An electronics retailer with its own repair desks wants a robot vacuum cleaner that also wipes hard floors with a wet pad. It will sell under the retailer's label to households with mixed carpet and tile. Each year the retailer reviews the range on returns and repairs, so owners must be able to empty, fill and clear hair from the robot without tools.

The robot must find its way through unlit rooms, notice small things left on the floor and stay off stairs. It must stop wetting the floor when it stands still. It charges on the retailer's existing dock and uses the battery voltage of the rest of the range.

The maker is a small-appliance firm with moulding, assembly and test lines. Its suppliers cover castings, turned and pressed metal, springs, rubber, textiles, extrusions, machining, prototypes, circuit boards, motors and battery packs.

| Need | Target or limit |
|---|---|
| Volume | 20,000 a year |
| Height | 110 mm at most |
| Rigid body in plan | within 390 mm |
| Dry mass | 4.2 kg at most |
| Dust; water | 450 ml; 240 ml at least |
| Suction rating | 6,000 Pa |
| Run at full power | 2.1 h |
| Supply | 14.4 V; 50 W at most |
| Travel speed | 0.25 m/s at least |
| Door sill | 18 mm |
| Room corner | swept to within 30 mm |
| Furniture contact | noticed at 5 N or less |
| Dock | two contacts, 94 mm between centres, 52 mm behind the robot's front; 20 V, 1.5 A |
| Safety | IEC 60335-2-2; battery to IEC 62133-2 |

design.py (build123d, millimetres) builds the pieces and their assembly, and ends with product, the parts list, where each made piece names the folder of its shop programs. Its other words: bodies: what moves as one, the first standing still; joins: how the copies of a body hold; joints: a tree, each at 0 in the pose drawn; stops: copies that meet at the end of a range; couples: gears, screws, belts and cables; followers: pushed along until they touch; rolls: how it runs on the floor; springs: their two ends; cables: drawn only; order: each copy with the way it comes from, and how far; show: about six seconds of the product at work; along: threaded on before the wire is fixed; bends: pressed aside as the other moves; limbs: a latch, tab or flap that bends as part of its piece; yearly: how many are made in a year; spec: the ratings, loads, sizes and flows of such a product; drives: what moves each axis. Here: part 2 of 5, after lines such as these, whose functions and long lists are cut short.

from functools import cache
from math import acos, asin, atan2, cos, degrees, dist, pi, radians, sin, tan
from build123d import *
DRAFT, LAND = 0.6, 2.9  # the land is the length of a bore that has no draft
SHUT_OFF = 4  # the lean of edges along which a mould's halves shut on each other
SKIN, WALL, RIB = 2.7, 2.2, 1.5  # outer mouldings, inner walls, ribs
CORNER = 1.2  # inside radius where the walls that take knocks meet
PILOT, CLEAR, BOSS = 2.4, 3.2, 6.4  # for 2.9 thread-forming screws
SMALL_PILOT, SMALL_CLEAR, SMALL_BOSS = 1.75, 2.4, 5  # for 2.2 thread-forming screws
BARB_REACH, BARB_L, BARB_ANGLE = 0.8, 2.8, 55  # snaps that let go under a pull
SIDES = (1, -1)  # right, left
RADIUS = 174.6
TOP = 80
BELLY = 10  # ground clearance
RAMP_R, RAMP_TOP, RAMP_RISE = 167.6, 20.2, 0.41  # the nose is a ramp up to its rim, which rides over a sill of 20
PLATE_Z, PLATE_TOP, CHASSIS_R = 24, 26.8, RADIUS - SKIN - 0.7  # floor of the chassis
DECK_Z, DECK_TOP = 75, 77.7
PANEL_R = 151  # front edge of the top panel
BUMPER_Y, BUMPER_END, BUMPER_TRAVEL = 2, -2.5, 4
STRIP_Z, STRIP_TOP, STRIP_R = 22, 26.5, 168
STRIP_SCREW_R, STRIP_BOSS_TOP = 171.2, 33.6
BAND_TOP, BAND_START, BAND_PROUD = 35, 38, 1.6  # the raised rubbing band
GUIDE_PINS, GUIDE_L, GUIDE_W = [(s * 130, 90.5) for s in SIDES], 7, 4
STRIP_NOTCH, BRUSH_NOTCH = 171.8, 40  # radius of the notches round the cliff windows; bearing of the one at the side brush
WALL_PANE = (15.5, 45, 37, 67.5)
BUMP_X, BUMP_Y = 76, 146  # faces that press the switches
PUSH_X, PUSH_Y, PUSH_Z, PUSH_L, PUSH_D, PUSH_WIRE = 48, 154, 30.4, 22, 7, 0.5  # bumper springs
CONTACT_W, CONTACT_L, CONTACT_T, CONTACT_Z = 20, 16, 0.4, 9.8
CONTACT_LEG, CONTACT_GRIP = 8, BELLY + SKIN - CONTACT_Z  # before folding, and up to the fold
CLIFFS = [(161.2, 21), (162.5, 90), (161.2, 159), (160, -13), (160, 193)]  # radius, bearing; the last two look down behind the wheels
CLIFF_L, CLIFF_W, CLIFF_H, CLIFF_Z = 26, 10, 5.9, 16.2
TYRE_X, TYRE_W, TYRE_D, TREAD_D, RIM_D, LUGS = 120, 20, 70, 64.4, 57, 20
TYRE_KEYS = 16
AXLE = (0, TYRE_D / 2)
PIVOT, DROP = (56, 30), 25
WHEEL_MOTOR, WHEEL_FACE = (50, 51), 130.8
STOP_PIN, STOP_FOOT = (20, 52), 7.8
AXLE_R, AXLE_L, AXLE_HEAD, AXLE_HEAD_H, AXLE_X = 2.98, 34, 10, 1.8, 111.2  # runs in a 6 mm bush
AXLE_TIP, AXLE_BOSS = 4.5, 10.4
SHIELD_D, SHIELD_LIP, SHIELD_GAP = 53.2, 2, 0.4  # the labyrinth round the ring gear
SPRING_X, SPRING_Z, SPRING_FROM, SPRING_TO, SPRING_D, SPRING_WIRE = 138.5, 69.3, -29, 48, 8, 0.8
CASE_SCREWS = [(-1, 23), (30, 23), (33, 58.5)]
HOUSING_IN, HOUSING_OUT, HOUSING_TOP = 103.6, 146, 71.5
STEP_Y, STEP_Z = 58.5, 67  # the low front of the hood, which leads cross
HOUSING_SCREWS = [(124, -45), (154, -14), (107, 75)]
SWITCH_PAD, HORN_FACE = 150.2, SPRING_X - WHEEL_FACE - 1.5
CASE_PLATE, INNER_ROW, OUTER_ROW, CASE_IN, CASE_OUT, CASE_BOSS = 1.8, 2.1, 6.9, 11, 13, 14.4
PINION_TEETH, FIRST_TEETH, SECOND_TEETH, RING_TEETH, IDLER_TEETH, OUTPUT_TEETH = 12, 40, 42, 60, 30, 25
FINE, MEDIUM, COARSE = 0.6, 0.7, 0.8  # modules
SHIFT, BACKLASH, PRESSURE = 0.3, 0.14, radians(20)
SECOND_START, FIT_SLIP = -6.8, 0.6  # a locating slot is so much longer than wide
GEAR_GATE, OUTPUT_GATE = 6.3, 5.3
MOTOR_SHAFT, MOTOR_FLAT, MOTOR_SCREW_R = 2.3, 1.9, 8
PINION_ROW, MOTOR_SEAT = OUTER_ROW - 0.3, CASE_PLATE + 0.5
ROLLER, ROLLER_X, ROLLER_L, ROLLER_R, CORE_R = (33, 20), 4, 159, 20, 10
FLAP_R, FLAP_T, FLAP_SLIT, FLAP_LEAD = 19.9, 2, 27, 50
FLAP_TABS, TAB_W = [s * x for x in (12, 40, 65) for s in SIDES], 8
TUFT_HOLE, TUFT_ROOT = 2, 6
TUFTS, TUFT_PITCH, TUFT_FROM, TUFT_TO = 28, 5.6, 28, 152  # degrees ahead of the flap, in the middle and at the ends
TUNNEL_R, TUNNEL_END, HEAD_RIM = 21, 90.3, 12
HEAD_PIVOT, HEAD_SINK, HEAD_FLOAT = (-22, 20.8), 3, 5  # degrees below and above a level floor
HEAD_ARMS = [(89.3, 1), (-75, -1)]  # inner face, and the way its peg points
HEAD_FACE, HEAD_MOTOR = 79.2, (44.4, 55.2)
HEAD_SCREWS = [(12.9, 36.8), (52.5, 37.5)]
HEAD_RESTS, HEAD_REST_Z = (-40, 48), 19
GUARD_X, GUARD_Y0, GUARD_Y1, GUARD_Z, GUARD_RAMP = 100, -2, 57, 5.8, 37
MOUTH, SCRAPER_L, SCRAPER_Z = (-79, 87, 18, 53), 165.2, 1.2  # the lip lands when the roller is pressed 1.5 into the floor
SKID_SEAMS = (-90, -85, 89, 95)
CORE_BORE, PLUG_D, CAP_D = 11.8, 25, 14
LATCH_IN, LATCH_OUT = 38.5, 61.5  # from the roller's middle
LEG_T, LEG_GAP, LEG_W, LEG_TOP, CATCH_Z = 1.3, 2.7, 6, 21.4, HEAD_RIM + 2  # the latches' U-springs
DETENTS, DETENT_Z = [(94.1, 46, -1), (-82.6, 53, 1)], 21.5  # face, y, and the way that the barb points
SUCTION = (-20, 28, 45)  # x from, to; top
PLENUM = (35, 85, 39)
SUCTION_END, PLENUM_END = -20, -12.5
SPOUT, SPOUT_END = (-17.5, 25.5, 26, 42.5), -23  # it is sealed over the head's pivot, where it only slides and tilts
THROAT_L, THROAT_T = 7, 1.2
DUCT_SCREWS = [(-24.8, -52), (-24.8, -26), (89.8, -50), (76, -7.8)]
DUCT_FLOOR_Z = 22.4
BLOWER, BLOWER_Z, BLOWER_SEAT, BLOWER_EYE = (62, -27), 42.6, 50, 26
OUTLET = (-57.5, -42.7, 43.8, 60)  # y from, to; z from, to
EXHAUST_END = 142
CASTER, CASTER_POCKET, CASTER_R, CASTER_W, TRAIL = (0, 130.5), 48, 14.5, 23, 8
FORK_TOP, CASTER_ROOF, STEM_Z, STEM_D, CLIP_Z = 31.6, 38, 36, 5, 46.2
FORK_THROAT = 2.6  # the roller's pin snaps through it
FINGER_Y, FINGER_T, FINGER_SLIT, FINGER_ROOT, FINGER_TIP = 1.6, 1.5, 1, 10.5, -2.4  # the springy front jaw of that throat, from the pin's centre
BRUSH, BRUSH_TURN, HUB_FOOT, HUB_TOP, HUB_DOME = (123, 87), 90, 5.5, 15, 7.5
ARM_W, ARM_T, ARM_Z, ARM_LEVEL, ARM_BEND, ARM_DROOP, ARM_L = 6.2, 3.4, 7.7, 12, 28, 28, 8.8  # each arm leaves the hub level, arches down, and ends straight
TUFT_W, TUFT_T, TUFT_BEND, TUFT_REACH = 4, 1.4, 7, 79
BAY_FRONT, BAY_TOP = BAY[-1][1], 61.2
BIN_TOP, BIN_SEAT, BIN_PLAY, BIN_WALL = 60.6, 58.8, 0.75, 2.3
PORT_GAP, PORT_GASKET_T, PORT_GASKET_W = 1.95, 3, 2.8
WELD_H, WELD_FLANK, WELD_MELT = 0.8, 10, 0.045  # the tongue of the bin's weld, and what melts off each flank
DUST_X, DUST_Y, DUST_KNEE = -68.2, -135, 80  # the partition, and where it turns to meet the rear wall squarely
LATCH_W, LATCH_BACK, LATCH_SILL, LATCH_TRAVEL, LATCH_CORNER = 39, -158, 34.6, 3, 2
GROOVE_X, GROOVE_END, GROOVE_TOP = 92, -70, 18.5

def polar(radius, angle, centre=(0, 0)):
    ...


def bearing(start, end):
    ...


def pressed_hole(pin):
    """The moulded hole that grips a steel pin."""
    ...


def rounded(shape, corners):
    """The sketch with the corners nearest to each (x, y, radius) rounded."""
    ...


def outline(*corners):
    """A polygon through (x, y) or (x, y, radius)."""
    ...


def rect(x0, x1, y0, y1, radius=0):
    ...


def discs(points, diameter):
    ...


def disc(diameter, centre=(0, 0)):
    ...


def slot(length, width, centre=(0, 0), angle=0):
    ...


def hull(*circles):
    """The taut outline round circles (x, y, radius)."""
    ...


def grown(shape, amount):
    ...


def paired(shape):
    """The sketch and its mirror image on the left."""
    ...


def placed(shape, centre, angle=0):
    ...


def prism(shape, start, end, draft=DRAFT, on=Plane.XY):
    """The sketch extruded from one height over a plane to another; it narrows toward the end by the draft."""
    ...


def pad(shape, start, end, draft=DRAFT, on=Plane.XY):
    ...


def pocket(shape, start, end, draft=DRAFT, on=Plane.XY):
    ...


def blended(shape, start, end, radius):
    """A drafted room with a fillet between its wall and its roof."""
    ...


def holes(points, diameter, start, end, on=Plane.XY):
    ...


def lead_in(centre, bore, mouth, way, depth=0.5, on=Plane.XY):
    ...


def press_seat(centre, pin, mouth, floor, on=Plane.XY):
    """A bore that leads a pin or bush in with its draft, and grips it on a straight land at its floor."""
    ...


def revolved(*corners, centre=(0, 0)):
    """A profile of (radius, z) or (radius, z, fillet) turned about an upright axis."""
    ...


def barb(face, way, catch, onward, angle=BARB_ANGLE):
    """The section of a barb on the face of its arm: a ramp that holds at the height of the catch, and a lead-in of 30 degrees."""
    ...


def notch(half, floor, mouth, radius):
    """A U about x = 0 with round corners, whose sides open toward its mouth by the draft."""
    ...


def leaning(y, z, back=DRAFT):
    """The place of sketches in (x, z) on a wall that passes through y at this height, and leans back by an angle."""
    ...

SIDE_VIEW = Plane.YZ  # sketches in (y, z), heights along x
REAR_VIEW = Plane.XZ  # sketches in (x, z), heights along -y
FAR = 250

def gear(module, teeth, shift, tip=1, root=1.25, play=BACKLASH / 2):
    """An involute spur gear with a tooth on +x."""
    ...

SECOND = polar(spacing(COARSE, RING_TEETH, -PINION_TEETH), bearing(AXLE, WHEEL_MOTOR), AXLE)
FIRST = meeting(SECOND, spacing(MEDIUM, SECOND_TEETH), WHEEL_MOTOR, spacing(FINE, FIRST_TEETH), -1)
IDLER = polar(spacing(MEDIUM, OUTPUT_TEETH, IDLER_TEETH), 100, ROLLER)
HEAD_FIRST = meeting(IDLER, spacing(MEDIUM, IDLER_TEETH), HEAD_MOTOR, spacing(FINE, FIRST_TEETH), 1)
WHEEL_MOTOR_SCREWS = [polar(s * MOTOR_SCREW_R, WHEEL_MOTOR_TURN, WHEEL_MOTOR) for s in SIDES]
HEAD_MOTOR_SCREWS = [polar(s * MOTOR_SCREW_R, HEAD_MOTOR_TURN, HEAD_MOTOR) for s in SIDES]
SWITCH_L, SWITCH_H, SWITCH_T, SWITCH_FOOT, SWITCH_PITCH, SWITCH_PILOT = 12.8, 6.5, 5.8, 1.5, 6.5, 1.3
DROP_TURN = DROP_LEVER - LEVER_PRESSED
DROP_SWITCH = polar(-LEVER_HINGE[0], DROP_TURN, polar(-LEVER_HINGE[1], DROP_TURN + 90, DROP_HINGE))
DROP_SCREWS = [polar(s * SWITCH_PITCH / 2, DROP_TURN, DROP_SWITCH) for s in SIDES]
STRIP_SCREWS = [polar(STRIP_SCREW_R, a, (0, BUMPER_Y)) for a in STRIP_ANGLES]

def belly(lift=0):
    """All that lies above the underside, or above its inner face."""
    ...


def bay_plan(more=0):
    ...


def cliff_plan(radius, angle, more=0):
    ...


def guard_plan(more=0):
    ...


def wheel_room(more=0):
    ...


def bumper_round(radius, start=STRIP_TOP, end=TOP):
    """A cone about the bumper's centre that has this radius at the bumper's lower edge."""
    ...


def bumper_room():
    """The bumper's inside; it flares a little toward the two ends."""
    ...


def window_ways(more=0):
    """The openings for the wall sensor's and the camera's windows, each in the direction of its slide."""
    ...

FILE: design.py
def make_bumper():
    centre = (0, BUMPER_Y)
    with BuildPart() as bumper:
        pad(disc(2 * RADIUS, centre) & rect(-FAR, FAR, BUMPER_END, FAR), STRIP_TOP, TOP)
        add(revolved((RADIUS - 1, STRIP_TOP), (RADIUS + BAND_PROUD + 0.1, STRIP_TOP), (RADIUS + BAND_PROUD, BAND_TOP, 1), (RADIUS - 1, BAND_TOP), centre=centre) & prism(rect(-FAR, FAR, BAND_START, FAR), STRIP_TOP - 1, TOP, 2))
        add(bumper_room(), mode=Mode.SUBTRACT)
        pocket(disc(2 * PANEL_R + 6.6, centre), DECK_TOP, TOP, 0)
        pad(Sketch() + [slot(GUIDE_L, GUIDE_W, pin, 90) for pin in GUIDE_PINS], DECK_TOP + 0.2, DECK_Z, 0)
        pad(discs(STRIP_SCREWS, SMALL_BOSS - 0.2), STRIP_BOSS_TOP, STRIP_TOP)
        pocket(discs(STRIP_SCREWS, SMALL_PILOT), STRIP_TOP, STRIP_BOSS_TOP)
        add(window_ways(), mode=Mode.SUBTRACT)
    return bumper.part


def make_bumper_strip():
    """Closes the bumper from below, hooks under the chassis, and meets the springs and switches."""
    centre = (0, BUMPER_Y)
    front = rect(-FAR, FAR, BUMPER_END, FAR)
    floor = PLATE_Z - 0.2
    with BuildPart() as strip:
        pad(disc(2 * RADIUS, centre) & front, STRIP_TOP, STRIP_Z)
        pocket(disc(2 * (RADIUS - SKIN), centre), STRIP_TOP, floor, 0)
        pocket(disc(2 * STRIP_R, centre), floor, STRIP_Z, 0)
        pad(paired(placed(rect(-6, 2.5, -13, 13, 2), polar(STRIP_R, 56, centre), 56)), STRIP_Z, floor, 0)
        pad(discs(STRIP_SCREWS, 6.4), floor, STRIP_TOP, 0)
        # posts
        within = disc(2 * (RADIUS - SKIN - 0.4), centre)
        for x, y, half in ((BUMP_X, BUMP_Y, 3), (PUSH_X, PUSH_Y, 1)):
            pad(paired(rect(x - 3.6, x + 3.6, y - 0.7, FAR) & within), STRIP_Z, floor, 0)
            pad(paired((rect(x - half, x + half, y - 0.06, y + 2) + rect(x - 0.8, x + 0.8, y, FAR)) & within), floor, PUSH_Z + 4.2)
        # notches round the cliff windows and at the side brush
        sectors = Sketch() + [outline((0, 0), polar(FAR, angle - 7), polar(FAR, angle + 7)) for _, angle in CLIFFS[:3]]
        pocket((disc(2 * STRIP_NOTCH, centre) & sectors) + slot(14, 7, polar(STRIP_R, BRUSH_NOTCH, centre), BRUSH_NOTCH + 90), STRIP_Z, floor, 0)
        holes(STRIP_SCREWS, 4.6, STRIP_Z, STRIP_Z + 2)
        holes(STRIP_SCREWS, SMALL_CLEAR, STRIP_Z, STRIP_TOP)
    return strip.part


def window(which):
    """A curved pane that fills its opening, with a flange that is bonded inside the bumper."""
    inner, flange = RADIUS - SKIN, RADIUS - SKIN - 1.3
    with BuildPart() as pane:
        add((window_ways(-0.1)[which] & bumper_round(RADIUS)) - bumper_round(inner - 0.5))
        add((window_ways(1.5)[which] & bumper_round(inner)) - bumper_round(flange))
    return pane.part


def make_wall_window():
    """Its black dye lets the sensor's infrared through."""
    with BuildPart() as pane:
        add(window(0))
        add(prism(rect(*WALL_PANE, 2), RADIUS + 2, 150, DRAFT, SIDE_VIEW) - bumper_round(RADIUS - 1.6), mode=Mode.SUBTRACT)
    return pane.part


def make_camera_window():
    return window(1)


def make_cliff_window():
    """A clear cup whose floor follows the nose's ramp, with a wall between the lamp and the eye; +x points outward."""
    slope = lambda lift: prism(outline((-10, lift - 10 * RAMP_RISE), (10, lift + 10 * RAMP_RISE), (10, 20), (-10, 20)), -20, 20, 0, REAR_VIEW)
    with BuildPart() as cup:
        pad(cliff_plan(0, 0), CLIFF_H - 1.2, -4)
        add(slope(0), mode=Mode.INTERSECT)
        pad(cliff_plan(0, 0, 1.2), CLIFF_H - 1.2, CLIFF_H, 0)
        add((prism(cliff_plan(0, 0, -1.4), CLIFF_H, -4) & slope(1.4)) - prism(rect(-5, 5, -0.6, 0.6), -4, CLIFF_H - 1.55), mode=Mode.SUBTRACT)
    return cup.part


def charging_channel():
    """A charging plate as it leaves the die, with its legs straight."""
    t, half = CONTACT_T, CONTACT_W / 2
    section = rect(-half, half, 0, FAR, 2 * t) - rect(t - half, half - t, t, FAR, t)
    return prism(section & rect(-FAR, FAR, -1, CONTACT_LEG), -CONTACT_L / 2, CONTACT_L / 2, 0, REAR_VIEW)


def make_charging_plate():
    """Its legs pass through the cover and are folded over; a spring pin bears on the inner one."""
    t, half = CONTACT_T, CONTACT_W / 2
    tab_end = half - 2 * t - (CONTACT_LEG - CONTACT_GRIP + t - 0.75 * pi * t)
    with BuildPart() as plate:
        section = rect(-half, half, 0, CONTACT_GRIP + t, 2 * t) - rect(t - half, half - t, t, CONTACT_GRIP, t) - rect(-tab_end, tab_end, 2 * t, FAR)
        pad(section, -CONTACT_L / 2, CONTACT_L / 2, 0, REAR_VIEW)
    return plate.part


# ---------------------------------------------------------------- wheel modules (the right one; the left is its mirror image)

WHEEL_VIEW = SIDE_VIEW.offset(WHEEL_FACE)


def mirrored(part):
    with BuildPart() as left:
        add(part)
        mirror(about=Plane.YZ, mode=Mode.REPLACE)
    return left.part


def case_plan(more=0):
    circles = [(2, 27, 13), (27, 27, 13), (*PIVOT, 7), (*WHEEL_MOTOR, 13.3), (32, 54.5, 10), (*SECOND, 17.8), (*AXLE, 11.5)]
    return hull(*[(y, z, r + more) for y, z, r in circles])


@cache
def make_right_gear_plate():
    """Carries the motor and the pivot; the lip of its disc runs in the wheel as a labyrinth, which keeps the grease in and the grit out of the ring gear."""
    with BuildPart() as plate:
        pad(case_plan() + disc(SHIELD_D, AXLE), 0, CASE_PLATE, 0, WHEEL_VIEW)
        pad(disc(SHIELD_D, AXLE) - disc(SHIELD_D - 2.2, AXLE), 0, -SHIELD_LIP, 0, WHEEL_VIEW)
        pad(disc(AXLE_BOSS, AXLE), 0, -5, on=WHEEL_VIEW)
        pad(disc(8.8, PIVOT) + rect(36.5, PIVOT[0] - 1, 26.2, 28.4), 0, HOUSING_IN + 0.5 - WHEEL_FACE, on=WHEEL_VIEW)  # sleeve and mud shield
        pad(discs(CASE_SCREWS, SMALL_BOSS), CASE_PLATE, 9.5, on=WHEEL_VIEW)
        pad(discs(WHEEL_MOTOR_SCREWS, 5.4), CASE_PLATE, MOTOR_SEAT, 0, WHEEL_VIEW)
        pocket(discs(CASE_SCREWS, SMALL_PILOT), 9.5, 0.9, on=WHEEL_VIEW)
        pocket(disc(6.16, AXLE) + disc(4.8, PIVOT), CASE_PLATE, -27, on=WHEEL_VIEW)
        for centres, diameter in (([SECOND], 12.3), ([FIRST], 3.05), ([WHEEL_MOTOR], 10.1), (WHEEL_MOTOR_SCREWS, 2.8)):
            holes(centres, diameter, -1, MOTOR_SEAT, WHEEL_VIEW)
        lead_in(FIRST, 3.05, CASE_PLATE, -1, on=WHEEL_VIEW)
    return plate.part


def horn_plan(more=0):
    return hull((SPRING_TO + 3.5, SPRING_Z, 3.5 + more), (SPRING_TO + 5, 62, 5 + more))


@cache
def make_right_gear_cover():
    """Closes the gear case, holds its pins, and has the spring's eye; the flat on the axle's boss is the arm's upper stop."""
    with BuildPart() as cover:
        pad(case_plan(), CASE_PLATE, CASE_OUT, on=WHEEL_VIEW)
        fillet(cover.faces().sort_by(Axis.X)[-1].edges(), 2)
        pocket(case_plan(-1.8), CASE_PLATE, CASE_IN, on=WHEEL_VIEW)
        pad(disc(AXLE_BOSS, AXLE) + disc(8, SECOND) + disc(7, STOP_PIN), CASE_IN, OUTER_ROW - 0.5, on=WHEEL_VIEW)
        pad(disc(8.4, PIVOT), CASE_IN, CASE_PLATE, on=WHEEL_VIEW)
        # the first gear's pin locates the plate; its bosses clock it, in slots that point at that pin
        sockets = lambda width: Sketch() + [slot(width + FIT_SLIP, width, screw, bearing(FIRST, screw)) for screw in CASE_SCREWS]
        pad(sockets(7.2), CASE_IN, 8.3, on=WHEEL_VIEW)
        pocket(sockets(SMALL_BOSS + 0.1), 8.3, 9.5, 0, WHEEL_VIEW)
        pad(disc(8, SECOND) + discs([FIRST, STOP_PIN], 7), CASE_OUT, CASE_BOSS, on=WHEEL_VIEW)
        pad(disc(8.4, PIVOT) + placed(rect(-AXLE_BOSS / 2, AXLE_BOSS / 2, -AXLE_BOSS / 2, AXLE_BOSS / 2, 1), AXLE), CASE_OUT, CASE_BOSS + 0.3, 0, WHEEL_VIEW)
        pad(horn_plan() - case_plan(-1), HORN_FACE, HORN_FACE + 3, 0, WHEEL_VIEW)
        holes([(SPRING_TO + 3.5, SPRING_Z)], 2.6, 0, CASE_OUT, WHEEL_VIEW)
        # the gears' pins are pressed in from inside, down to the press table; the stop pin from outside, to its floor
        for centre, pin, mouth, floor in ((AXLE, AXLE_TIP, OUTER_ROW - 0.5, CASE_BOSS + 0.3), (SECOND, 4, OUTER_ROW - 0.5, CASE_BOSS), (FIRST, 3, CASE_IN, CASE_BOSS), (STOP_PIN, 3, CASE_BOSS, STOP_FOOT)):
            press_seat(centre, pin, mouth, floor, WHEEL_VIEW)
        pocket(disc(4.48, PIVOT), CASE_PLATE, CASE_BOSS + 1, on=WHEEL_VIEW)
        holes(CASE_SCREWS, SMALL_CLEAR, 0, CASE_BOSS + 1, WHEEL_VIEW)
        holes(CASE_SCREWS, 4.6, CASE_OUT + 1, CASE_IN + 0.3, WHEEL_VIEW)
    return cover.part


def stop_slot():
    radius, start = dist(PIVOT, STOP_PIN), bearing(PIVOT, STOP_PIN)
    short, spare = degrees(0.15 / radius), 1  # the pin ends the drop only
    with BuildSketch() as sketch:
        with BuildLine():
            arc = CenterArc(PIVOT, radius, start - spare, DROP + spare - short)
        SlotArc(arc, 3.3)
    return sketch.sketch


def lead_window():
    return rect(47, 65, WHEEL_MOTOR[1] - 7, WHEEL_MOTOR[1] + 7, 2)


@cache
def make_right_wheel_housing():
    """The hood over wheel and arm, with the pivot, the stops and the spring's horn."""
    roof = HOUSING_TOP + WALL
    with BuildPart() as housing:
        pad(wheel_room(WALL), PLATE_TOP, roof)
        pad(Sketch() + [hull((*screw, 4.2), (*root, 5)) for screw, root in zip(HOUSING_SCREWS, ((124, -38), (146, -14), (109, 68)))], PLATE_TOP, PLATE_TOP + WALL, 0)
        pad(disc(7.3, PIVOT), HOUSING_OUT, 150.3, 1, SIDE_VIEW)
        pad(disc(7.3, PIVOT), HOUSING_IN, 100, 1, SIDE_VIEW)
        pad(slot(SWITCH_PITCH + 4.4, 4.4, DROP_SWITCH, DROP_TURN), HOUSING_OUT, SWITCH_PAD, 1, SIDE_VIEW)
        pocket(wheel_room(5), PLATE_Z, PLATE_TOP, 0)
        pocket(rect(0, FAR, STEP_Y + WALL, FAR) + rect(SPRING_X + 3, FAR, SPRING_TO - 3, FAR), roof, STEP_Z + WALL)
        add(prism(wheel_room(), PLATE_TOP, HOUSING_TOP) - prism(rect(0, FAR, STEP_Y, FAR), HOUSING_TOP, STEP_Z), mode=Mode.SUBTRACT)
        # the buttress on which the axle's boss carries the robot, cored from outside
        seat = AXLE[1] + AXLE_BOSS / 2
        pad(rect(WHEEL_FACE + CASE_OUT - 0.03, HOUSING_OUT + 0.5, -4.8, 4.8), HOUSING_TOP, seat)
        pocket(rect(-2.4, 2.4, seat + 3, STEP_Z, 1), HOUSING_OUT + WALL, HOUSING_OUT + 0.3, 0, SIDE_VIEW)
        # the spring's hook drops over a horn of 2.4 x 3
        pad(rect(SPRING_X - 1.4, SPRING_X + 1.4, -38.5, SPRING_FROM - 4.7), HOUSING_TOP, SPRING_Z - 6)
        pocket(rect(SPRING_X - 4.8, SPRING_X + 4.8, SPRING_FROM - 4.8, SPRING_TO + 8.5, 1), roof, SPRING_Z - 0.5, 0)
        pad(rect(SPRING_X - 1.3, SPRING_X + 1.3, SPRING_FROM - 5.2, SPRING_FROM), SPRING_Z - 0.5, SPRING_Z - 6)
        pad(rect(SPRING_X - 1.2, SPRING_X + 1.2, SPRING_FROM - 3, SPRING_FROM - 0.04), SPRING_Z - 0.5, roof)
        holes(HOUSING_SCREWS, CLEAR, PLATE_TOP, PLATE_TOP + WALL)
        holes([PIVOT], pressed_hole(4), 95, 155, SIDE_VIEW)
        lead_in(PIVOT, 4, 150.3, -1, on=SIDE_VIEW)
        holes(DROP_SCREWS, SWITCH_PILOT, HOUSING_OUT - 1, SWITCH_PAD, SIDE_VIEW)
        pocket(stop_slot(), HOUSING_OUT - 1, 150, 0, SIDE_VIEW)
        pocket(lead_window(), 100, 105, DRAFT, SIDE_VIEW)
    return housing.part


def make_left_gear_plate():
    return mirrored(make_right_gear_plate())


def make_left_gear_cover():
    return mirrored(make_right_gear_cover())


def make_left_wheel_housing():
    return mirrored(make_right_wheel_housing())


def wheel_rim():
    """The rim's outside, with the notched rib that keys the tyre both ways."""
    r, w = RIM_D / 2, TYRE_W / 2
    notches = Sketch() + [placed(rect(r + 0.2, r + 2, -2.5, 2.5), (0, 0), 360 * (k + 0.5) / TYRE_KEYS) for k in range(TYRE_KEYS)]
    return revolved((0, -w), (r - 0.1, -w), (r, -1.2), (r + 1.2, -1.1), (r + 1.2, 1.1), (r, 1.2), (r - 0.1, w), (0, w)) - prism(notches, -2, 2, 0)


def make_wheel():
    """+z points outward; the ring gear lies in its outer side."""
    w = TYRE_W / 2
    with BuildPart() as wheel:
        add(wheel_rim())
        pocket(gear(COARSE, RING_TEETH, SHIFT, tip=1.25, root=0.85, play=-BACKLASH / 2), w, 2.3, 0)
        pocket(disc(SHIELD_D + 2 * SHIELD_GAP), w, WHEEL_FACE - TYRE_X - SHIELD_LIP - 0.6, 1)
        add(blended(disc(RIM_D - 5), -w, 0, CORNER), mode=Mode.SUBTRACT)
        pad(disc(14.6), 0, 1.5 - w)
        pad(disc(14.6), 2.3, 5.4)
        with BuildSketch() as spokes, PolarLocations(16.5, 6):
            Rectangle(21, 1.6)
        pad(spokes.sketch, 0, -6)
        press_seat((0, 0), 10, 1.5 - w, 11.5 - w)
        pocket(disc(9), 11.5 - w, w)
    return wheel.part


def make_tyre():
    """Two staggered rows of blocks, each with a pocket in its side."""
    with BuildSketch() as row:
        Circle(TREAD_D / 2)
        with PolarLocations(0, LUGS):
            add(outline((TREAD_D / 2 - 1, -3.5), (TYRE_D / 2, -1.9), (TYRE_D / 2, 1.9), (TREAD_D / 2 - 1, 3.5)))
        Circle(TYRE_D / 2, mode=Mode.INTERSECT)
    with BuildSketch() as dimples, PolarLocations(TREAD_D / 2 - 0.3, LUGS):
        Rectangle(2.2, 2.4)
    with BuildPart() as tyre:
        for side in SIDES:
            turn = (1 - side) * 90 / LUGS
            pad(placed(row.sketch, (0, 0), turn), 0, side * TYRE_W / 2)
            pocket(placed(dimples.sketch, (0, 0), turn), side * TYRE_W / 2, side * (TYRE_W / 2 - 3), 1)
        add(wheel_rim(), mode=Mode.SUBTRACT)
    return tyre.part


def axle_profile():
    """(radius, z) from the shoulder to the tip."""
    r, tip, shoulder = AXLE_R, AXLE_TIP / 2, WHEEL_FACE + OUTER_ROW - 0.5 - AXLE_X
    return [(r, shoulder - 0.1), (r - 0.1, shoulder), (tip, shoulder), (tip, AXLE_L - 0.6), (tip - 0.4, AXLE_L), (0, AXLE_L)]


def make_wheel_axle():
    """Its knurled tip passes freely through the bush, and its shoulder seats on the gear cover and leaves the wheel 0.7 of end play; the knurl is drawn plain."""
    with BuildPart() as axle:
        add(revolved((0, -AXLE_HEAD_H), (AXLE_HEAD / 2, -AXLE_HEAD_H, 0.5), (AXLE_HEAD / 2, 0), (AXLE_R, 0, 0.2), *axle_profile()))
    return axle.part


# Gears


def shaft_flat(less=0):
    return rect(MOTOR_FLAT - MOTOR_SHAFT / 2 - less, 2, -2, 2)

def make_motor_pinion():
    """The flat of the motor's shaft turns it, and it lies between that flat's shoulder and the cover."""
    with BuildPart() as pinion:
        pad(gear(FINE, PINION_TEETH, SHIFT), 0, 4.2, 0)
        pocket(disc(pressed_hole(MOTOR_SHAFT)) - shaft_flat(0.02), 0, 4.2, 0)
        lead_in((0, 0), MOTOR_SHAFT, 0, 1, 0.4)
    return pinion.part


def make_first_gear():
    step = OUTER_ROW - INNER_ROW
    with BuildPart() as cluster:
        pad(gear(MEDIUM, PINION_TEETH, SHIFT), 0, step, 0)
        pad(gear(FINE, FIRST_TEETH, -SHIFT), step, step + 3.6, 0)
        pocket(disc(18) - disc(7), step + 3.6, step + 2, 2)
        holes([(0, 0)], 3.15, 0, step + 3.6)
    return cluster.part


def make_second_gear():
    step = INNER_ROW - SECOND_START
    with BuildPart() as cluster:
        pad(gear(COARSE, PINION_TEETH, SHIFT), 0, 6.2, 0)
        pad(disc(11.9), step, 6.2)
        pad(gear(MEDIUM, SECOND_TEETH, -SHIFT), step, step + 4, 0)
        pocket(disc(23) - disc(8), step + 4, step + 2, 2)
        pad(disc(2.2, (GEAR_GATE, 0)), step + 2, step + 4, 2)  # the gate's pip, clear of the face that runs on the cover
        pocket(disc(4.38), 0, step + 4)
    return cluster.part


def make_idler_gear():
    with BuildPart() as idler:
        pad(gear(MEDIUM, IDLER_TEETH, -SHIFT), 0, 4.2, 0)
        pocket(disc(15) - disc(7), 4.2, 2, 2)
        holes([(0, 0)], 3.15, 0, 4.2)
    return idler.part


DRIVE_SQUARE = 5.6


def make_output_gear():
    """Its journal runs in the head's plate, and its square turns the roller."""
    half = DRIVE_SQUARE / 2
    with BuildPart() as output:
        pad(gear(MEDIUM, OUTPUT_TEETH, SHIFT), 0, 4.2, 0)
        pocket(disc(13.6) - disc(7.4), 4.2, 2, 2)
        pad(disc(2, (OUTPUT_GATE, 0)), 2, 4.2, 2)  # the gate's pip, clear of the face that runs on the cover
        pad(disc(8), 0, -3.6)
        pad(rect(-half, half, -half, half, 0.6), -3.6, -8.2)
        pocket(disc(3.36), -8.2, 4.2)
    return output.part


# ---------------------------------------------------------------- cleaning head

HEAD_VIEW = Plane((-HEAD_FACE, 0, 0), x_dir=(0, 1, 0), z_dir=(1, 0, 0))  # sketches in (y, z); the gear case lies at negative heights


def arch(radius, foot=HEAD_RIM, centre=ROLLER):
    """A half round on walls that spread a little toward their foot."""
    y, z = centre
    flare = tan(radians(2)) * (z - foot)
    return (disc(2 * radius, centre) & rect(-FAR, FAR, z, FAR)) + outline((y - radius, z), (y - radius - flare, foot), (y + radius + flare, foot), (y + radius, z))


def tunnel_room():
    return prism(arch(TUNNEL_R, 0), -FAR, FAR, 0, SIDE_VIEW) & prism(rect(-HEAD_FACE - 1, TUNNEL_END + 0.4, -FAR, FAR), 0, TOP)


def spout_bore():
    return prism(rect(SPOUT[0] + 1.7, SPOUT[1] - 1.7, SPOUT[2] + 1.7, SPOUT[3] - 1.7, 2), -SPOUT_END, -ROLLER[0], DRAFT, REAR_VIEW)


def latch_places():
    return [(ROLLER_X + s * LATCH_IN, s) for s in SIDES]


def detent_ledge(x, y, way, wall):
    return rect(x + way * 0.1, wall, y - 2.5, y + 2.5)


def cap_slot():
    """It flares downward, and so leads the roller's end cap in."""
    return hull((*ROLLER, CAP_D / 2 + 0.1), (ROLLER[0], 0, CAP_D / 2 + 0.1 + ROLLER[1] * sin(radians(SHUT_OFF))))


def make_head_housing():
    """The tunnel over the roller, with its spout and its two arms."""
    py, pz = HEAD_PIVOT
    ends = prism(rect(-HEAD_FACE - 5, TUNNEL_END + 2.2, -FAR, FAR), HEAD_RIM, TOP)
    lift = radians(HEAD_FLOAT)
    stop = pz + (PLATE_Z - pz - (7 - py) * sin(lift)) / cos(lift)
    with BuildPart() as housing:
        add(prism(arch(TUNNEL_R + 2), -HEAD_FACE, FAR, 0, SIDE_VIEW) & ends)
        pad(rect(-HEAD_FACE, TUNNEL_END + 2, GUARD_Y0, 12), HEAD_RIM, CATCH_Z, 0)
        pad(rect(*SPOUT, 3), -ROLLER[0], -SPOUT_END, DRAFT, REAR_VIEW)
        for centre in HEAD_SCREWS:
            pad(arch(BOSS / 2, HEAD_RIM, centre), 0, 10, 0, HEAD_VIEW)
        for x, way in HEAD_ARMS:
            web = outline((py - 3.5, pz - 3.3), (-4, pz - 3.3), (GUARD_Y0, HEAD_RIM + 1), (13, HEAD_RIM + 1), (13, pz + 2.4), (py + 6, pz + 3.3), (py - 3.5, pz + 3.3))
            add(prism(web, -FAR, FAR, 0, SIDE_VIEW) & prism(rect(x, x + 3 * way, -FAR, FAR), HEAD_RIM, TOP))
            pad(disc(6, HEAD_PIVOT), x + 0.2 * way, x + 9.5 * way, 0, SIDE_VIEW)
            holes([HEAD_PIVOT], 2.6, x + 9.5 * way, x + 2 * way, SIDE_VIEW)
        # lugs that end the float, and a ledge and two windows for the guard
        pad(Sketch() + [rect(x - 4, x + 4, ROLLER[0] + TUNNEL_R + 1, GUARD_Y1 + 2.7) for x in HEAD_RESTS], HEAD_REST_Z, HEAD_REST_Z + 2.4, 0)
        pad(rect(-27, -25, 4, 7), HEAD_RIM + 2, stop)
        pad(detent_ledge(*DETENTS[0], TUNNEL_END + 1), HEAD_RIM, DETENT_Z)
        for x, way in latch_places():
            pocket(rect(x - way * 0.2, x + way * (2 * LEG_T + LEG_GAP + 0.15), -0.2, LEG_W + 0.2), HEAD_RIM, CATCH_Z, 0)
        add([tunnel_room(), spout_bore()], mode=Mode.SUBTRACT)
        pocket(cap_slot(), TUNNEL_END - 1, TUNNEL_END + 3, 0, SIDE_VIEW)
        pocket(discs(HEAD_SCREWS, PILOT), 0, 9.2, on=HEAD_VIEW)
    return housing.part


def head_case_plan(more=0):
    circles = [(*ROLLER, 11.9), (*HEAD_SCREWS[1], 5), (*HEAD_MOTOR, 13.3), (*HEAD_FIRST, 14.8), (*HEAD_SCREWS[0], 5), (*IDLER, 13.3)]
    return hull(*[(y, z, r + more) for y, z, r in circles])


def make_head_plate():
    """Closes the tunnel on the left and carries the roller's motor."""
    with BuildPart() as plate:
        pad(head_case_plan() + arch(TUNNEL_R + 2), 0, -CASE_PLATE, 0, HEAD_VIEW)
        pad(discs(HEAD_MOTOR_SCREWS, 5.4), -CASE_PLATE, -MOTOR_SEAT, 0, HEAD_VIEW)
        pad(detent_ledge(*DETENTS[1], -HEAD_FACE - 1), DETENT_Z - 2, DETENT_Z, 0)
        for centres, diameter in (([ROLLER], 8.2), ([HEAD_FIRST], 3.05), ([HEAD_MOTOR], 10.1), (HEAD_MOTOR_SCREWS, 2.8), (HEAD_SCREWS, CLEAR)):
            holes(centres, diameter, 0, -MOTOR_SEAT, HEAD_VIEW)
        for centre, bore in ((ROLLER, 8.2), (HEAD_FIRST, 3.05)):
            lead_in(centre, bore, -CASE_PLATE, 1, on=HEAD_VIEW)
        # the idler's pin lies in a slot that points at the first gear's
        idler = lambda width: slot(width + FIT_SLIP, width, IDLER, bearing(HEAD_FIRST, IDLER))
        pocket(idler(3.05), 0, -CASE_PLATE, 0, HEAD_VIEW)
        pocket(idler(3.6), -CASE_PLATE, 0.5 - CASE_PLATE, 30, HEAD_VIEW)
    return plate.part


def make_head_gear_cover():
    with BuildPart() as cover:
        pad(head_case_plan(), -CASE_PLATE, -CASE_OUT, on=HEAD_VIEW)
        fillet(cover.faces().sort_by(Axis.X)[0].edges(), 1.5)
        pocket(head_case_plan(-1.6) - discs(HEAD_SCREWS, 7.2), -CASE_PLATE, -CASE_IN, on=HEAD_VIEW)
        pad(disc(7.2, ROLLER) + disc(3, polar(7, 250, IDLER)), -CASE_IN, 0.3 - OUTER_ROW, on=HEAD_VIEW)
        pad(discs([ROLLER, IDLER, HEAD_FIRST, HEAD_MOTOR], 7), -CASE_OUT, -CASE_BOSS, on=HEAD_VIEW)
        holes([ROLLER, IDLER, HEAD_FIRST], pressed_hole(3), 0, -CASE_BOSS, HEAD_VIEW)
        for centre, mouth in ((ROLLER, 0.3 - OUTER_ROW), (IDLER, -CASE_IN), (HEAD_FIRST, -CASE_IN)):
            lead_in(centre, 3, mouth, -1, on=HEAD_VIEW)
        holes([HEAD_MOTOR], 3.4, 0, -12.6, HEAD_VIEW)
        pocket(discs(HEAD_SCREWS, CLEAR + 0.2), -CASE_PLATE, -CASE_BOSS, on=HEAD_VIEW)
    return cover.part


def make_throat():
    """A soft sleeve, squeezed 0.2 into the suction channel, in whose lip the head's spout slides."""
    front = SUCTION_END + 1
    sleeve = rect(SUCTION[0] - 0.1, SUCTION[1] + 0.1, PLATE_Z - 0.2, SUCTION[2] + 0.2, 1.6)
    lip = grown(rect(*SPOUT, 3), -(ROLLER[0] - front) * tan(radians(DRAFT)))
    with BuildPart() as throat:
        pad(sleeve, THROAT_L - front, -front, on=REAR_VIEW)
        pocket(grown(sleeve, -THROAT_T), THROAT_L - front, THROAT_T - front, on=REAR_VIEW)
        pocket(lip, THROAT_T - front, -front, 0, REAR_VIEW)
    return throat.part


def tuft_places():
    """Two V rows whose ends lead, so that they sweep dirt to the middle; each row's tufts follow in the other's gaps."""
    reach = (TUFTS - 1) / 2 * TUFT_PITCH
    row = [k * TUFT_PITCH - reach for k in range(TUFTS)]
    return [Pos(x + s * TUFT_PITCH / 4, 0, 0) * Rot(90 + 90 * s - TUFT_FROM - (TUFT_TO - TUFT_FROM) * (abs(x) / reach) ** 1.5, 0, 0) for s in SIDES for x in row]


def core_moulding():
    """Lies along x, with a groove for a flap above and below, and slots for the flaps' tabs."""
    half = ROLLER_L / 2
    with BuildPart() as core:
        pad(disc(2 * CORE_R), -half, half, 0, SIDE_VIEW)
        for side in SIDES:
            pad(rect(-half + 1, half - 1, -2.5, 2.5), side * (CORE_R - 1), side * (CORE_R + 2.5))
            pocket(rect(-half, half, -FLAP_T / 2 - 0.02, FLAP_T / 2 + 0.02), side * (CORE_R + 2.5), side * CORE_R, 0)
            pocket(Sketch() + [rect(x - TAB_W / 2 - 0.1, x + TAB_W / 2 + 0.1, -FLAP_T / 2 - 0.02, FLAP_T / 2 + 0.02) for x in FLAP_TABS], side * CORE_R, side * 4)
            pocket(disc(CORE_BORE), side * half, 0, DRAFT, SIDE_VIEW)
    return core.part


def make_roller_core():
    with BuildPart() as core:
        add(core_moulding())
        add([place * prism(disc(TUFT_HOLE), 4, CORE_R + 1, 0) for place in tuft_places()], mode=Mode.SUBTRACT)
    return core.part


def make_roller_flap():
    """Lies flat: x along the roller, y outward from its axis. Its barbed tabs snap through the core's wall."""
    half, neck = ROLLER_L / 2, TAB_W / 2
    tabs = []
    for x in FLAP_TABS:
        bore = CORE_BORE / 2 - (half - abs(x)) * tan(radians(DRAFT)) - 0.1
        flank = [(neck, CORE_R + 1), (neck, bore), (neck + BARB_REACH, bore), (neck + BARB_REACH, bore - 0.8), (neck - 0.5, bore - BARB_L)]
        tabs.append(outline(*[(x - a, r) for a, r in flank], *[(x + a, r) for a, r in flank[::-1]]))
    with BuildPart() as flap:
        pad(rect(-half, half, CORE_R, FLAP_R, 0.5) + tabs - [rect(s * FLAP_SLIT - 2, s * FLAP_SLIT + 2, CORE_R + 3.1, FAR, 1) for s in SIDES], 0, FLAP_T, 0)
    return flap.part


def make_tuft():
    """Nylon filaments folded round a wire anchor, which is driven 4 deep into a drilled hole; the anchor isn't drawn."""
    root = TUFT_HOLE / 2 + 0.02
    with BuildPart() as tuft:
        add(revolved((0, TUFT_ROOT), (root, TUFT_ROOT), (root, CORE_R), (1.35, FLAP_R), (0, FLAP_R)))
    return tuft.part


def roller_plug():
    """A flanged plug for an end of the core, which lies below z = 0."""
    with BuildPart() as plug:
        pad(disc(PLUG_D), 0, 1.5, 0)
        pad(disc(CORE_BORE + 0.04), 0, -8)
    return plug.part


def make_drive_plug():
    half = DRIVE_SQUARE / 2 + 0.06
    with BuildPart() as plug:
        add(roller_plug())
        pocket(disc(CORE_BORE - 3), -8, -6.5)
        pocket(rect(-half, half, -half, half, 0.5), 1.5, -5)
    return plug.part


def make_idle_plug():
    with BuildPart() as plug:
        add(roller_plug())
        pocket(disc(CORE_BORE - 2.6) - disc(6.4), -8, -3)
        holes([(0, 0)], pressed_hole(3), 1.5, -8)
    return plug.part


def make_end_cap():
    """Holds the bush at the roller's free end, and comes off for cleaning."""
    with BuildPart() as cap:
        pad(disc(CAP_D), 0, 8, 1)
        holes([(0, 0)], pressed_hole(6), 0, 4)
        holes([(0, 0)], 4, 0, 6.5)
        pocket(disc(11.4) - disc(8.4), 0, 6, 1)
    return cap.part


def guard_side(lift=0):
    return prism(outline((GUARD_Y0 - 2, GUARD_Z + lift), (GUARD_RAMP, GUARD_Z + lift, 20), (GUARD_Y1 + 2, BELLY + 0.4 + lift), (GUARD_Y1 + 2, 30), (GUARD_Y0 - 2, 30)), -FAR, FAR, 0, SIDE_VIEW)


def scraper_section():
    y = MOUTH[2]
    return outline((y - 4.5, GUARD_Z + 0.8), (y - 3.5, GUARD_Z - 0.4), (y - 0.5, GUARD_Z - 1.4), (y + 2, SCRAPER_Z), (y + 3.2, SCRAPER_Z + 0.5), (y - 0.4, GUARD_Z + 0.8))


def spring_gap(x, way, start=-1):
    """The room between the legs of a latch's U-spring."""
    return prism(rect(x + way * LEG_T, x + way * (LEG_T + LEG_GAP + 0.06), start, LEG_W + 1), GUARD_Z, LEG_TOP - LEG_T)


def make_roller_guard():
    cap_x = ROLLER_X + ROLLER_L / 2 + 10
    with BuildPart() as guard:
        pad(guard_plan(), HEAD_RIM, 0, 6)
        add(guard_side(), mode=Mode.INTERSECT)
        # the rear bar lies a little higher than the skids
        pocket(rect(MOUTH[0] - 2, MOUTH[1] - 0.1, GUARD_Y0 - 1, MOUTH[2] + 1), 0, GUARD_Z + 0.8, 0)
        windows = Sketch() + [rect(x + way * LEG_T, ROLLER_X + way * LATCH_OUT, GUARD_Y0 - 1, 7) for x, way in latch_places()]
        add(prism(grown(guard_plan(), -1.8) - grown(windows, LEG_T) - rect(MOUTH[0] + 0.5, MOUTH[1] + 1.6, 9.5, FAR), HEAD_RIM, 0, 6) & guard_side(1.9), mode=Mode.SUBTRACT)
        pocket(rect(MOUTH[0] - 1, MOUTH[1], 11.4, MOUTH[2] + 1), HEAD_RIM, GUARD_Z + 2.8, 2)
        pocket(rect(*MOUTH), HEAD_RIM, 0, 0.6)
        pocket(rect(-HEAD_FACE - 3, MOUTH[0] + 1, ROLLER[0] - 10, ROLLER[0] + 10), HEAD_RIM, GUARD_Z + 2, 2)
        pocket(disc(2 * ROLLER_R + 0.8, ROLLER), MOUTH[0] + 2, MOUTH[1] - 2, 0, SIDE_VIEW)
        pocket(windows, GUARD_Z, HEAD_RIM)
        add(prism(Sketch() + [rect(x - 0.6, x + 0.6, GUARD_Y0 - 1, GUARD_Y1 - 5) for x in SKID_SEAMS], 0, HEAD_RIM - 0.5, 0) - guard_side(0.4), mode=Mode.SUBTRACT)
        # latches: U-springs whose free leg has the barb and the finger tab; 3.5 N draw the barb in by 1
        for x, way in latch_places():
            face = x + way * (2 * LEG_T + LEG_GAP)
            pad(rect(x, face, 0, LEG_W), HEAD_RIM, LEG_TOP)
            add(spring_gap(x, way), mode=Mode.SUBTRACT)
            pad(rect(face - way * LEG_T, face, 0, LEG_W), HEAD_RIM, GUARD_Z + 1)
            pad(rect(face - way * 0.8, face + way * 3, 0.5, LEG_W - 0.5, 0.6), GUARD_Z + 1, GUARD_Z + 3.6, 0)
            pad(outline(*[(face + way * a, CATCH_Z + b) for a, b in ((-0.8, 0.1), (0.85, 0.1), (0.85, 0.6), (-0.3, 2.6), (-0.8, 2.6))]), 0.5 - LEG_W, -0.5, 0, REAR_VIEW)
        # two snaps hold its front edge
        for x, y, way in DETENTS:
            add(prism(rect(x - way * 1.3, x + way * 1.2, y - 2.5, y + 2.5), HEAD_RIM, GUARD_Z, -DRAFT) & guard_side(1))
            pad(rect(x - way * 1.3, x, y - 2.5, y + 2.5), HEAD_RIM, DETENT_Z + BARB_L)
            pad(barb(x, way, DETENT_Z, 1), -y - 2, -y + 2, 0, REAR_VIEW)
        # saddle and end stop for the roller's cap
        pad(rect(TUNNEL_END + 0.2, TUNNEL_END + 2.2, ROLLER[0] - 5, ROLLER[0] + 5), GUARD_Z + 1.5, ROLLER[1] - 7.1)
        pad(rect(cap_x, cap_x + 2, ROLLER[0] - 5, ROLLER[0] + 5), GUARD_Z + 1.5, ROLLER[1] + 1)
    return guard.part


def make_scraper():
    """The rubber lip behind the roller."""
    with BuildPart() as lip:
        pad(scraper_section(), ROLLER_X - SCRAPER_L / 2, ROLLER_X + SCRAPER_L / 2, 0, SIDE_VIEW)
    return lip.part


# ---------------------------------------------------------------- air


def make_duct_floor():
    with BuildPart() as floor:
        channels = rect(SUCTION[0] - WALL, PLENUM[0], BAY_FRONT, SUCTION_END) + rect(PLENUM[0] - WALL, PLENUM[1] + WALL, BAY_FRONT, PLENUM_END + WALL)
        pad(channels + discs(DUCT_SCREWS, 9.6) - discs(DUCT_SCREWS, CLEAR), DUCT_FLOOR_Z, PLATE_Z, 0)
        for (left, right, _), end in ((SUCTION, SUCTION_END - 7), (PLENUM, PLENUM_END - 0.2)):  # tongues that lap the joint, and a sill for the bin's gasket
            pad(rect(left + 0.1, right - 0.1, BAY_FRONT, end) - rect(left + 1.3, right - 1.3, BAY_FRONT + 1.2, FAR), PLATE_Z, PLATE_Z + 1.5, 0)
    return floor.part


def make_exhaust_duct():
    """Fits over the blower's outlet and widens toward the grille."""
    y0, y1, z0, z1 = OUTLET
    with BuildPart() as duct:
        for more, mode in ((1.6, Mode.ADD), (0, Mode.SUBTRACT)):
            stations = ((95, -0.04, 0), (100, 0.02, 0), (EXHAUST_END, 0.5, 6))
            sections = [SIDE_VIEW.offset(x) * rect(y0 - more - wide, y1 + more + wide, z0 - more - wide - high, z1 + more + wide + high, 2 + more).face().outer_wire() for x, wide, high in stations]
            add(Solid.make_loft(sections, ruled=True), mode=mode)
    return duct.part


def make_blower_gasket():
    with BuildPart() as gasket:
        pad(disc(BLOWER_EYE + 7) - disc(BLOWER_EYE), 0, 2, 0)
    return gasket.part


def make_silencer():
    """Open-cell foam under the exhaust."""
    with BuildPart() as foam:
        pad(outline((130, -53, 2), (160, -53, 2), (146, -86, 2), (130, -86, 2)), 0, 8, 0)
    return foam.part


# ---------------------------------------------------------------- caster and side brush


def fork_slot():
    neck = FORK_THROAT / 2
    return placed(disc(pressed_hole(3)) + outline((neck, 0), (-neck, 0), (-neck, -1.2), (-1.8, -3), (-1.9, -12), (1.9, -12), (1.8, -3), (neck, -1.2)), (-TRAIL, CASTER_R))


def fork_slits(side):
    """They free the throat's front jaw as a finger, and widen outward; the solid roof and rear jaw carry the roller's load."""
    front, foot = FINGER_Y + FINGER_T, FINGER_TIP - FINGER_SLIT
    slit = lambda y, start: slot(FINGER_ROOT - start, FINGER_SLIT, (y + FINGER_SLIT / 2, (FINGER_ROOT + start) / 2), 90)
    slits = slit(FINGER_Y - FINGER_SLIT, 0.4) + slit(front, foot) + rect(0, front + FINGER_SLIT / 2, foot, FINGER_TIP)
    return prism(placed(slits, (-TRAIL, CASTER_R)), side * CASTER_W / 2, side * 40, -DRAFT, SIDE_VIEW)


def make_caster_fork():
    """The roller pulls out downward with its pin, to be cleared of hair."""
    slot_x = CASTER_W / 2 + 0.7
    room = lambda more: rect(-slot_x - more, slot_x + more, -FAR, CASTER_R - TRAIL + 1 + more, 3 + more)
    bowl = lambda less: revolved((0, 5.5 + less), (21.3 - less, 5.5 + less, 15.5 - less), (21.6 - less, FORK_TOP), (0, FORK_TOP))
    with BuildPart() as fork:
        add(bowl(0))
        add(bowl(1.8) - prism(room(2), 0, FORK_TOP) - prism(rect(-30, 30, -TRAIL - 3.4, -TRAIL + 3.4), 0, CASTER_R + 3), mode=Mode.SUBTRACT)
        pocket(room(0.1), 0, FORK_TOP - 1.8)
        pad(disc(STEM_D + 4.4), FORK_TOP, STEM_Z)
        holes([(0, 0)], pressed_hole(STEM_D), FORK_TOP - 2, STEM_Z)
        pocket(fork_slot(), -30, 30, 0, SIDE_VIEW)
        add([fork_slits(side) for side in SIDES], mode=Mode.SUBTRACT)
    return fork.part


def make_caster_roller():
    w = CASTER_W / 2
    with BuildPart() as roller:
        with BuildSketch(Plane.XZ):
            with BuildLine():
                Polyline((12, -w), (0, -w), (0, w), (12, w))
                ThreePointArc((12, w), (CASTER_R, 0), (12, -w))
            make_face()
        revolve(axis=Axis.Z)
        for side in SIDES:
            pocket(disc(21.8) - disc(6.6), side * w, side * 0.9)
            pocket(disc(3.32), side * w, 0)
    return roller.part


STEM_LOW, COLLAR_D, COLLAR_H, GROOVE_D, GROOVE_W, STEM_END = 6, 8, 1, 4, 0.75, 2
STEM_GROOVE = CLIP_Z - STEM_Z


def make_caster_stem():
    """Its seat in the fork is knurled; the knurl is drawn plain."""
    r, top = STEM_D / 2, STEM_GROOVE + GROOVE_W + STEM_END
    with BuildPart() as stem:
        add(revolved((0, -STEM_LOW), (r - 0.4, -STEM_LOW), (r, 0.4 - STEM_LOW), (r, 0), (COLLAR_D / 2, 0), (COLLAR_D / 2, COLLAR_H), (r, COLLAR_H), (r, top - 0.4), (r - 0.4, top), (0, top)))
        pocket(disc(STEM_D + 1) - disc(GROOVE_D), STEM_GROOVE, STEM_GROOVE + GROOVE_W, 0)
    return stem.part


BRUSH_SQUARE, BEAD_SQUARE, BEAD_Z, BEAD_TOP = 5, 5.6, 8.7, 10.1
TUFT_GRIP = 8
BRUSH_ARMS = (0, 120, 240)


def on_arm(above, along=0):
    """(radius, z) over the underside of an arm, and along its straight from the end of its arch."""
    return polar(along, -ARM_DROOP, polar(ARM_BEND + above, 90 - ARM_DROOP, (ARM_LEVEL, ARM_Z - ARM_BEND)))


def make_side_bristles():
    """One tuft, along +x. It is set in line with its arm and hangs so in the air; it is drawn as the floor bends it."""
    low, high = (ARM_T - TUFT_T) / 2, (ARM_T + TUFT_T) / 2
    centre = on_arm(low + TUFT_BEND, ARM_L + 0.5)
    with BuildSketch() as flank:
        with BuildLine():
            Polyline(on_arm(low, ARM_L + 0.5), on_arm(low, ARM_L - TUFT_GRIP), on_arm(high, ARM_L - TUFT_GRIP), on_arm(high, ARM_L + 0.5))
            under, over = [CenterArc(centre, radius, 270 - ARM_DROOP, ARM_DROOP) for radius in (TUFT_BEND, TUFT_BEND - TUFT_T)]
            Polyline(under @ 1, (TUFT_REACH, (under @ 1).Y), (TUFT_REACH, (over @ 1).Y), over @ 1)
        make_face()
    with BuildPart() as tuft:
        pad(flank.sketch, -TUFT_W / 2, TUFT_W / 2, 0, REAR_VIEW)
    return tuft.part


def make_side_brush():
    """It snaps over a bead on the square shaft, and pulls off for cleaning."""
    half, bead = BRUSH_SQUARE / 2 - 0.02, BEAD_SQUARE / 2
    with BuildSketch() as flank:
        with BuildLine():
            Polyline((ARM_LEVEL, ARM_Z), (7, ARM_Z), (7, ARM_Z + ARM_T), (ARM_LEVEL, ARM_Z + ARM_T))
            Polyline(on_arm(0), on_arm(0, ARM_L), on_arm(ARM_T, ARM_L), on_arm(ARM_T))
            for above in (0, ARM_T):
                CenterArc((ARM_LEVEL, ARM_Z - ARM_BEND), ARM_BEND + above, 90 - ARM_DROOP, ARM_DROOP)
        make_face()
    arm = prism(flank.sketch, -5, 5, 0, REAR_VIEW) & prism(rect(0, on_arm(0, ARM_L)[0], -ARM_W / 2, ARM_W / 2), HUB_TOP, -1)
    with BuildPart() as hub:
        add(revolved((0, HUB_FOOT), (13.15, HUB_FOOT, HUB_DOME), (13.05, HUB_TOP), (0, HUB_TOP)))
        add([Rot(0, 0, angle) * arm for angle in BRUSH_ARMS])
        pocket(disc(11) - disc(9.8), HUB_FOOT, HUB_FOOT + 0.3, 0)
        pocket(disc(21) - disc(11), HUB_TOP, 10.5, 2)
        pocket(rect(-half, half, -half, half), HUB_TOP, BEAD_TOP, 0.5)
        pocket(rect(-bead, bead, -bead, bead), BEAD_TOP, BEAD_Z - 0.2, 0)
        add([Rot(0, 0, angle) * make_side_bristles() for angle in BRUSH_ARMS], mode=Mode.SUBTRACT)
    return hub.part


# ---------------------------------------------------------------- bin and tank


def bin_plan(less=0):
    return bay_plan(-BIN_PLAY - less) & disc(2 * (RADIUS - 0.1 - less))


def bin_face(z, depth=0):
    """The y of the bin's front wall at this height, outside or at a depth."""
    return BAY_FRONT - BIN_PLAY - depth - (BIN_TOP - z) * tan(radians(DRAFT))


def on_bin_face(depth):
    """On the bin's drafted front wall, or at a depth in it, for sketches in (x, z)."""
    return leaning(bin_face(0, depth), 0, -DRAFT)


PORT_VIEW = Plane(leaning(BAY_FRONT - PORT_GAP, PLATE_Z))  # the floor of the gasket's recess, parallel to the bay's wall


def port_gasket_plan(more=0):
    """One outline round both ports."""
    out, foot = PORT_GASKET_W - 1 + more, PLATE_Z + 1.5 - PORT_GASKET_W - more
    left, middle, right = SUCTION[0] - out, SUCTION[1] + out, PLENUM[1] + out
    return outline((left, foot, 5), (right, foot, 5), (right, PLENUM[2] + out, 5), (middle, PLENUM[2] + out, 1), (middle, SUCTION[2] + out, 4.5), (left, SUCTION[2] + out, 5))


def groove_plan():
    """The flared groove that a hook of the mop plate slides into."""
    return outline((GROOVE_X, GROOVE_END, 1.5), (103, GROOVE_END, 2), (103, -100), (107, -128), (107, -160), (85, -160), (85, -141), (GROOVE_X, -100))


def bin_ports():
    return rect(SUCTION[0] + 1, SUCTION[1] - 1, PLATE_Z + 1.5, SUCTION[2] - 1, 3) + rect(PLENUM[0] + 1, PLENUM[1] - 1, PLATE_Z + 1.5, PLENUM[2] - 1, 3)


def port_ways():
    return prism(bin_ports(), -BAY_FRONT, 4 - BAY_FRONT, 0, REAR_VIEW)


def latch_window():
    return prism(notch(LATCH_W / 2 + 0.1, LATCH_SILL, TOP, LATCH_CORNER), 170, FAR, 0, REAR_VIEW)


def pump_well(more=0):
    return rect(-86.4 - more, DUST_X - 1.8 + more, -119 - more, -84 + more)


def chambers():
    """Dust, the pump's dry well, and the latch's pocket."""
    knee = (DUST_KNEE, DUST_Y)
    return outline((DUST_X, 0), (DUST_X, DUST_Y), knee, polar(FAR, bearing((0, 0), knee)), (FAR, 0)), pump_well(), rect(-LATCH_W / 2 - 2.8, LATCH_W / 2 + 2.8, -FAR, LATCH_BACK + 0.4)


def weld_tongues(less=0, high=WELD_H):
    """Wedges on the rim and on every partition; each stands 0.25 proud in its groove in the top until the ultrasound melts it home."""
    crests = [bin_plan(0.6) - bin_plan(2.2 - less), *[(grown(room, 1.6 - less) - grown(room, 0.6 + less)) & bin_plan(1.3) for room in chambers()]]
    return [prism(crest, BIN_SEAT, BIN_SEAT + high, WELD_FLANK) for crest in crests]


def trough(plan):
    """The room of the dust chamber or of the tank, with all its corners rounded."""
    sides = plan.face().outer_wire().order_edges()
    corners = [(*tuple(side @ 0)[:2], 2.5) for before, side in zip(sides[-1:] + sides, sides) if (before % 1).get_angle(side % 0) > 1]
    with BuildPart() as room:
        pad(rounded(plan, corners), BIN_TOP, 5)
        add(belly(BIN_WALL + 0.1), mode=Mode.INTERSECT)
        floor = [edge for face in room.faces() if face.normal_at().Z < -0.5 for edge in face.edges()]
        fillet([edge for edge in floor if floor.count(edge) == 1], CORNER)
    return room.part
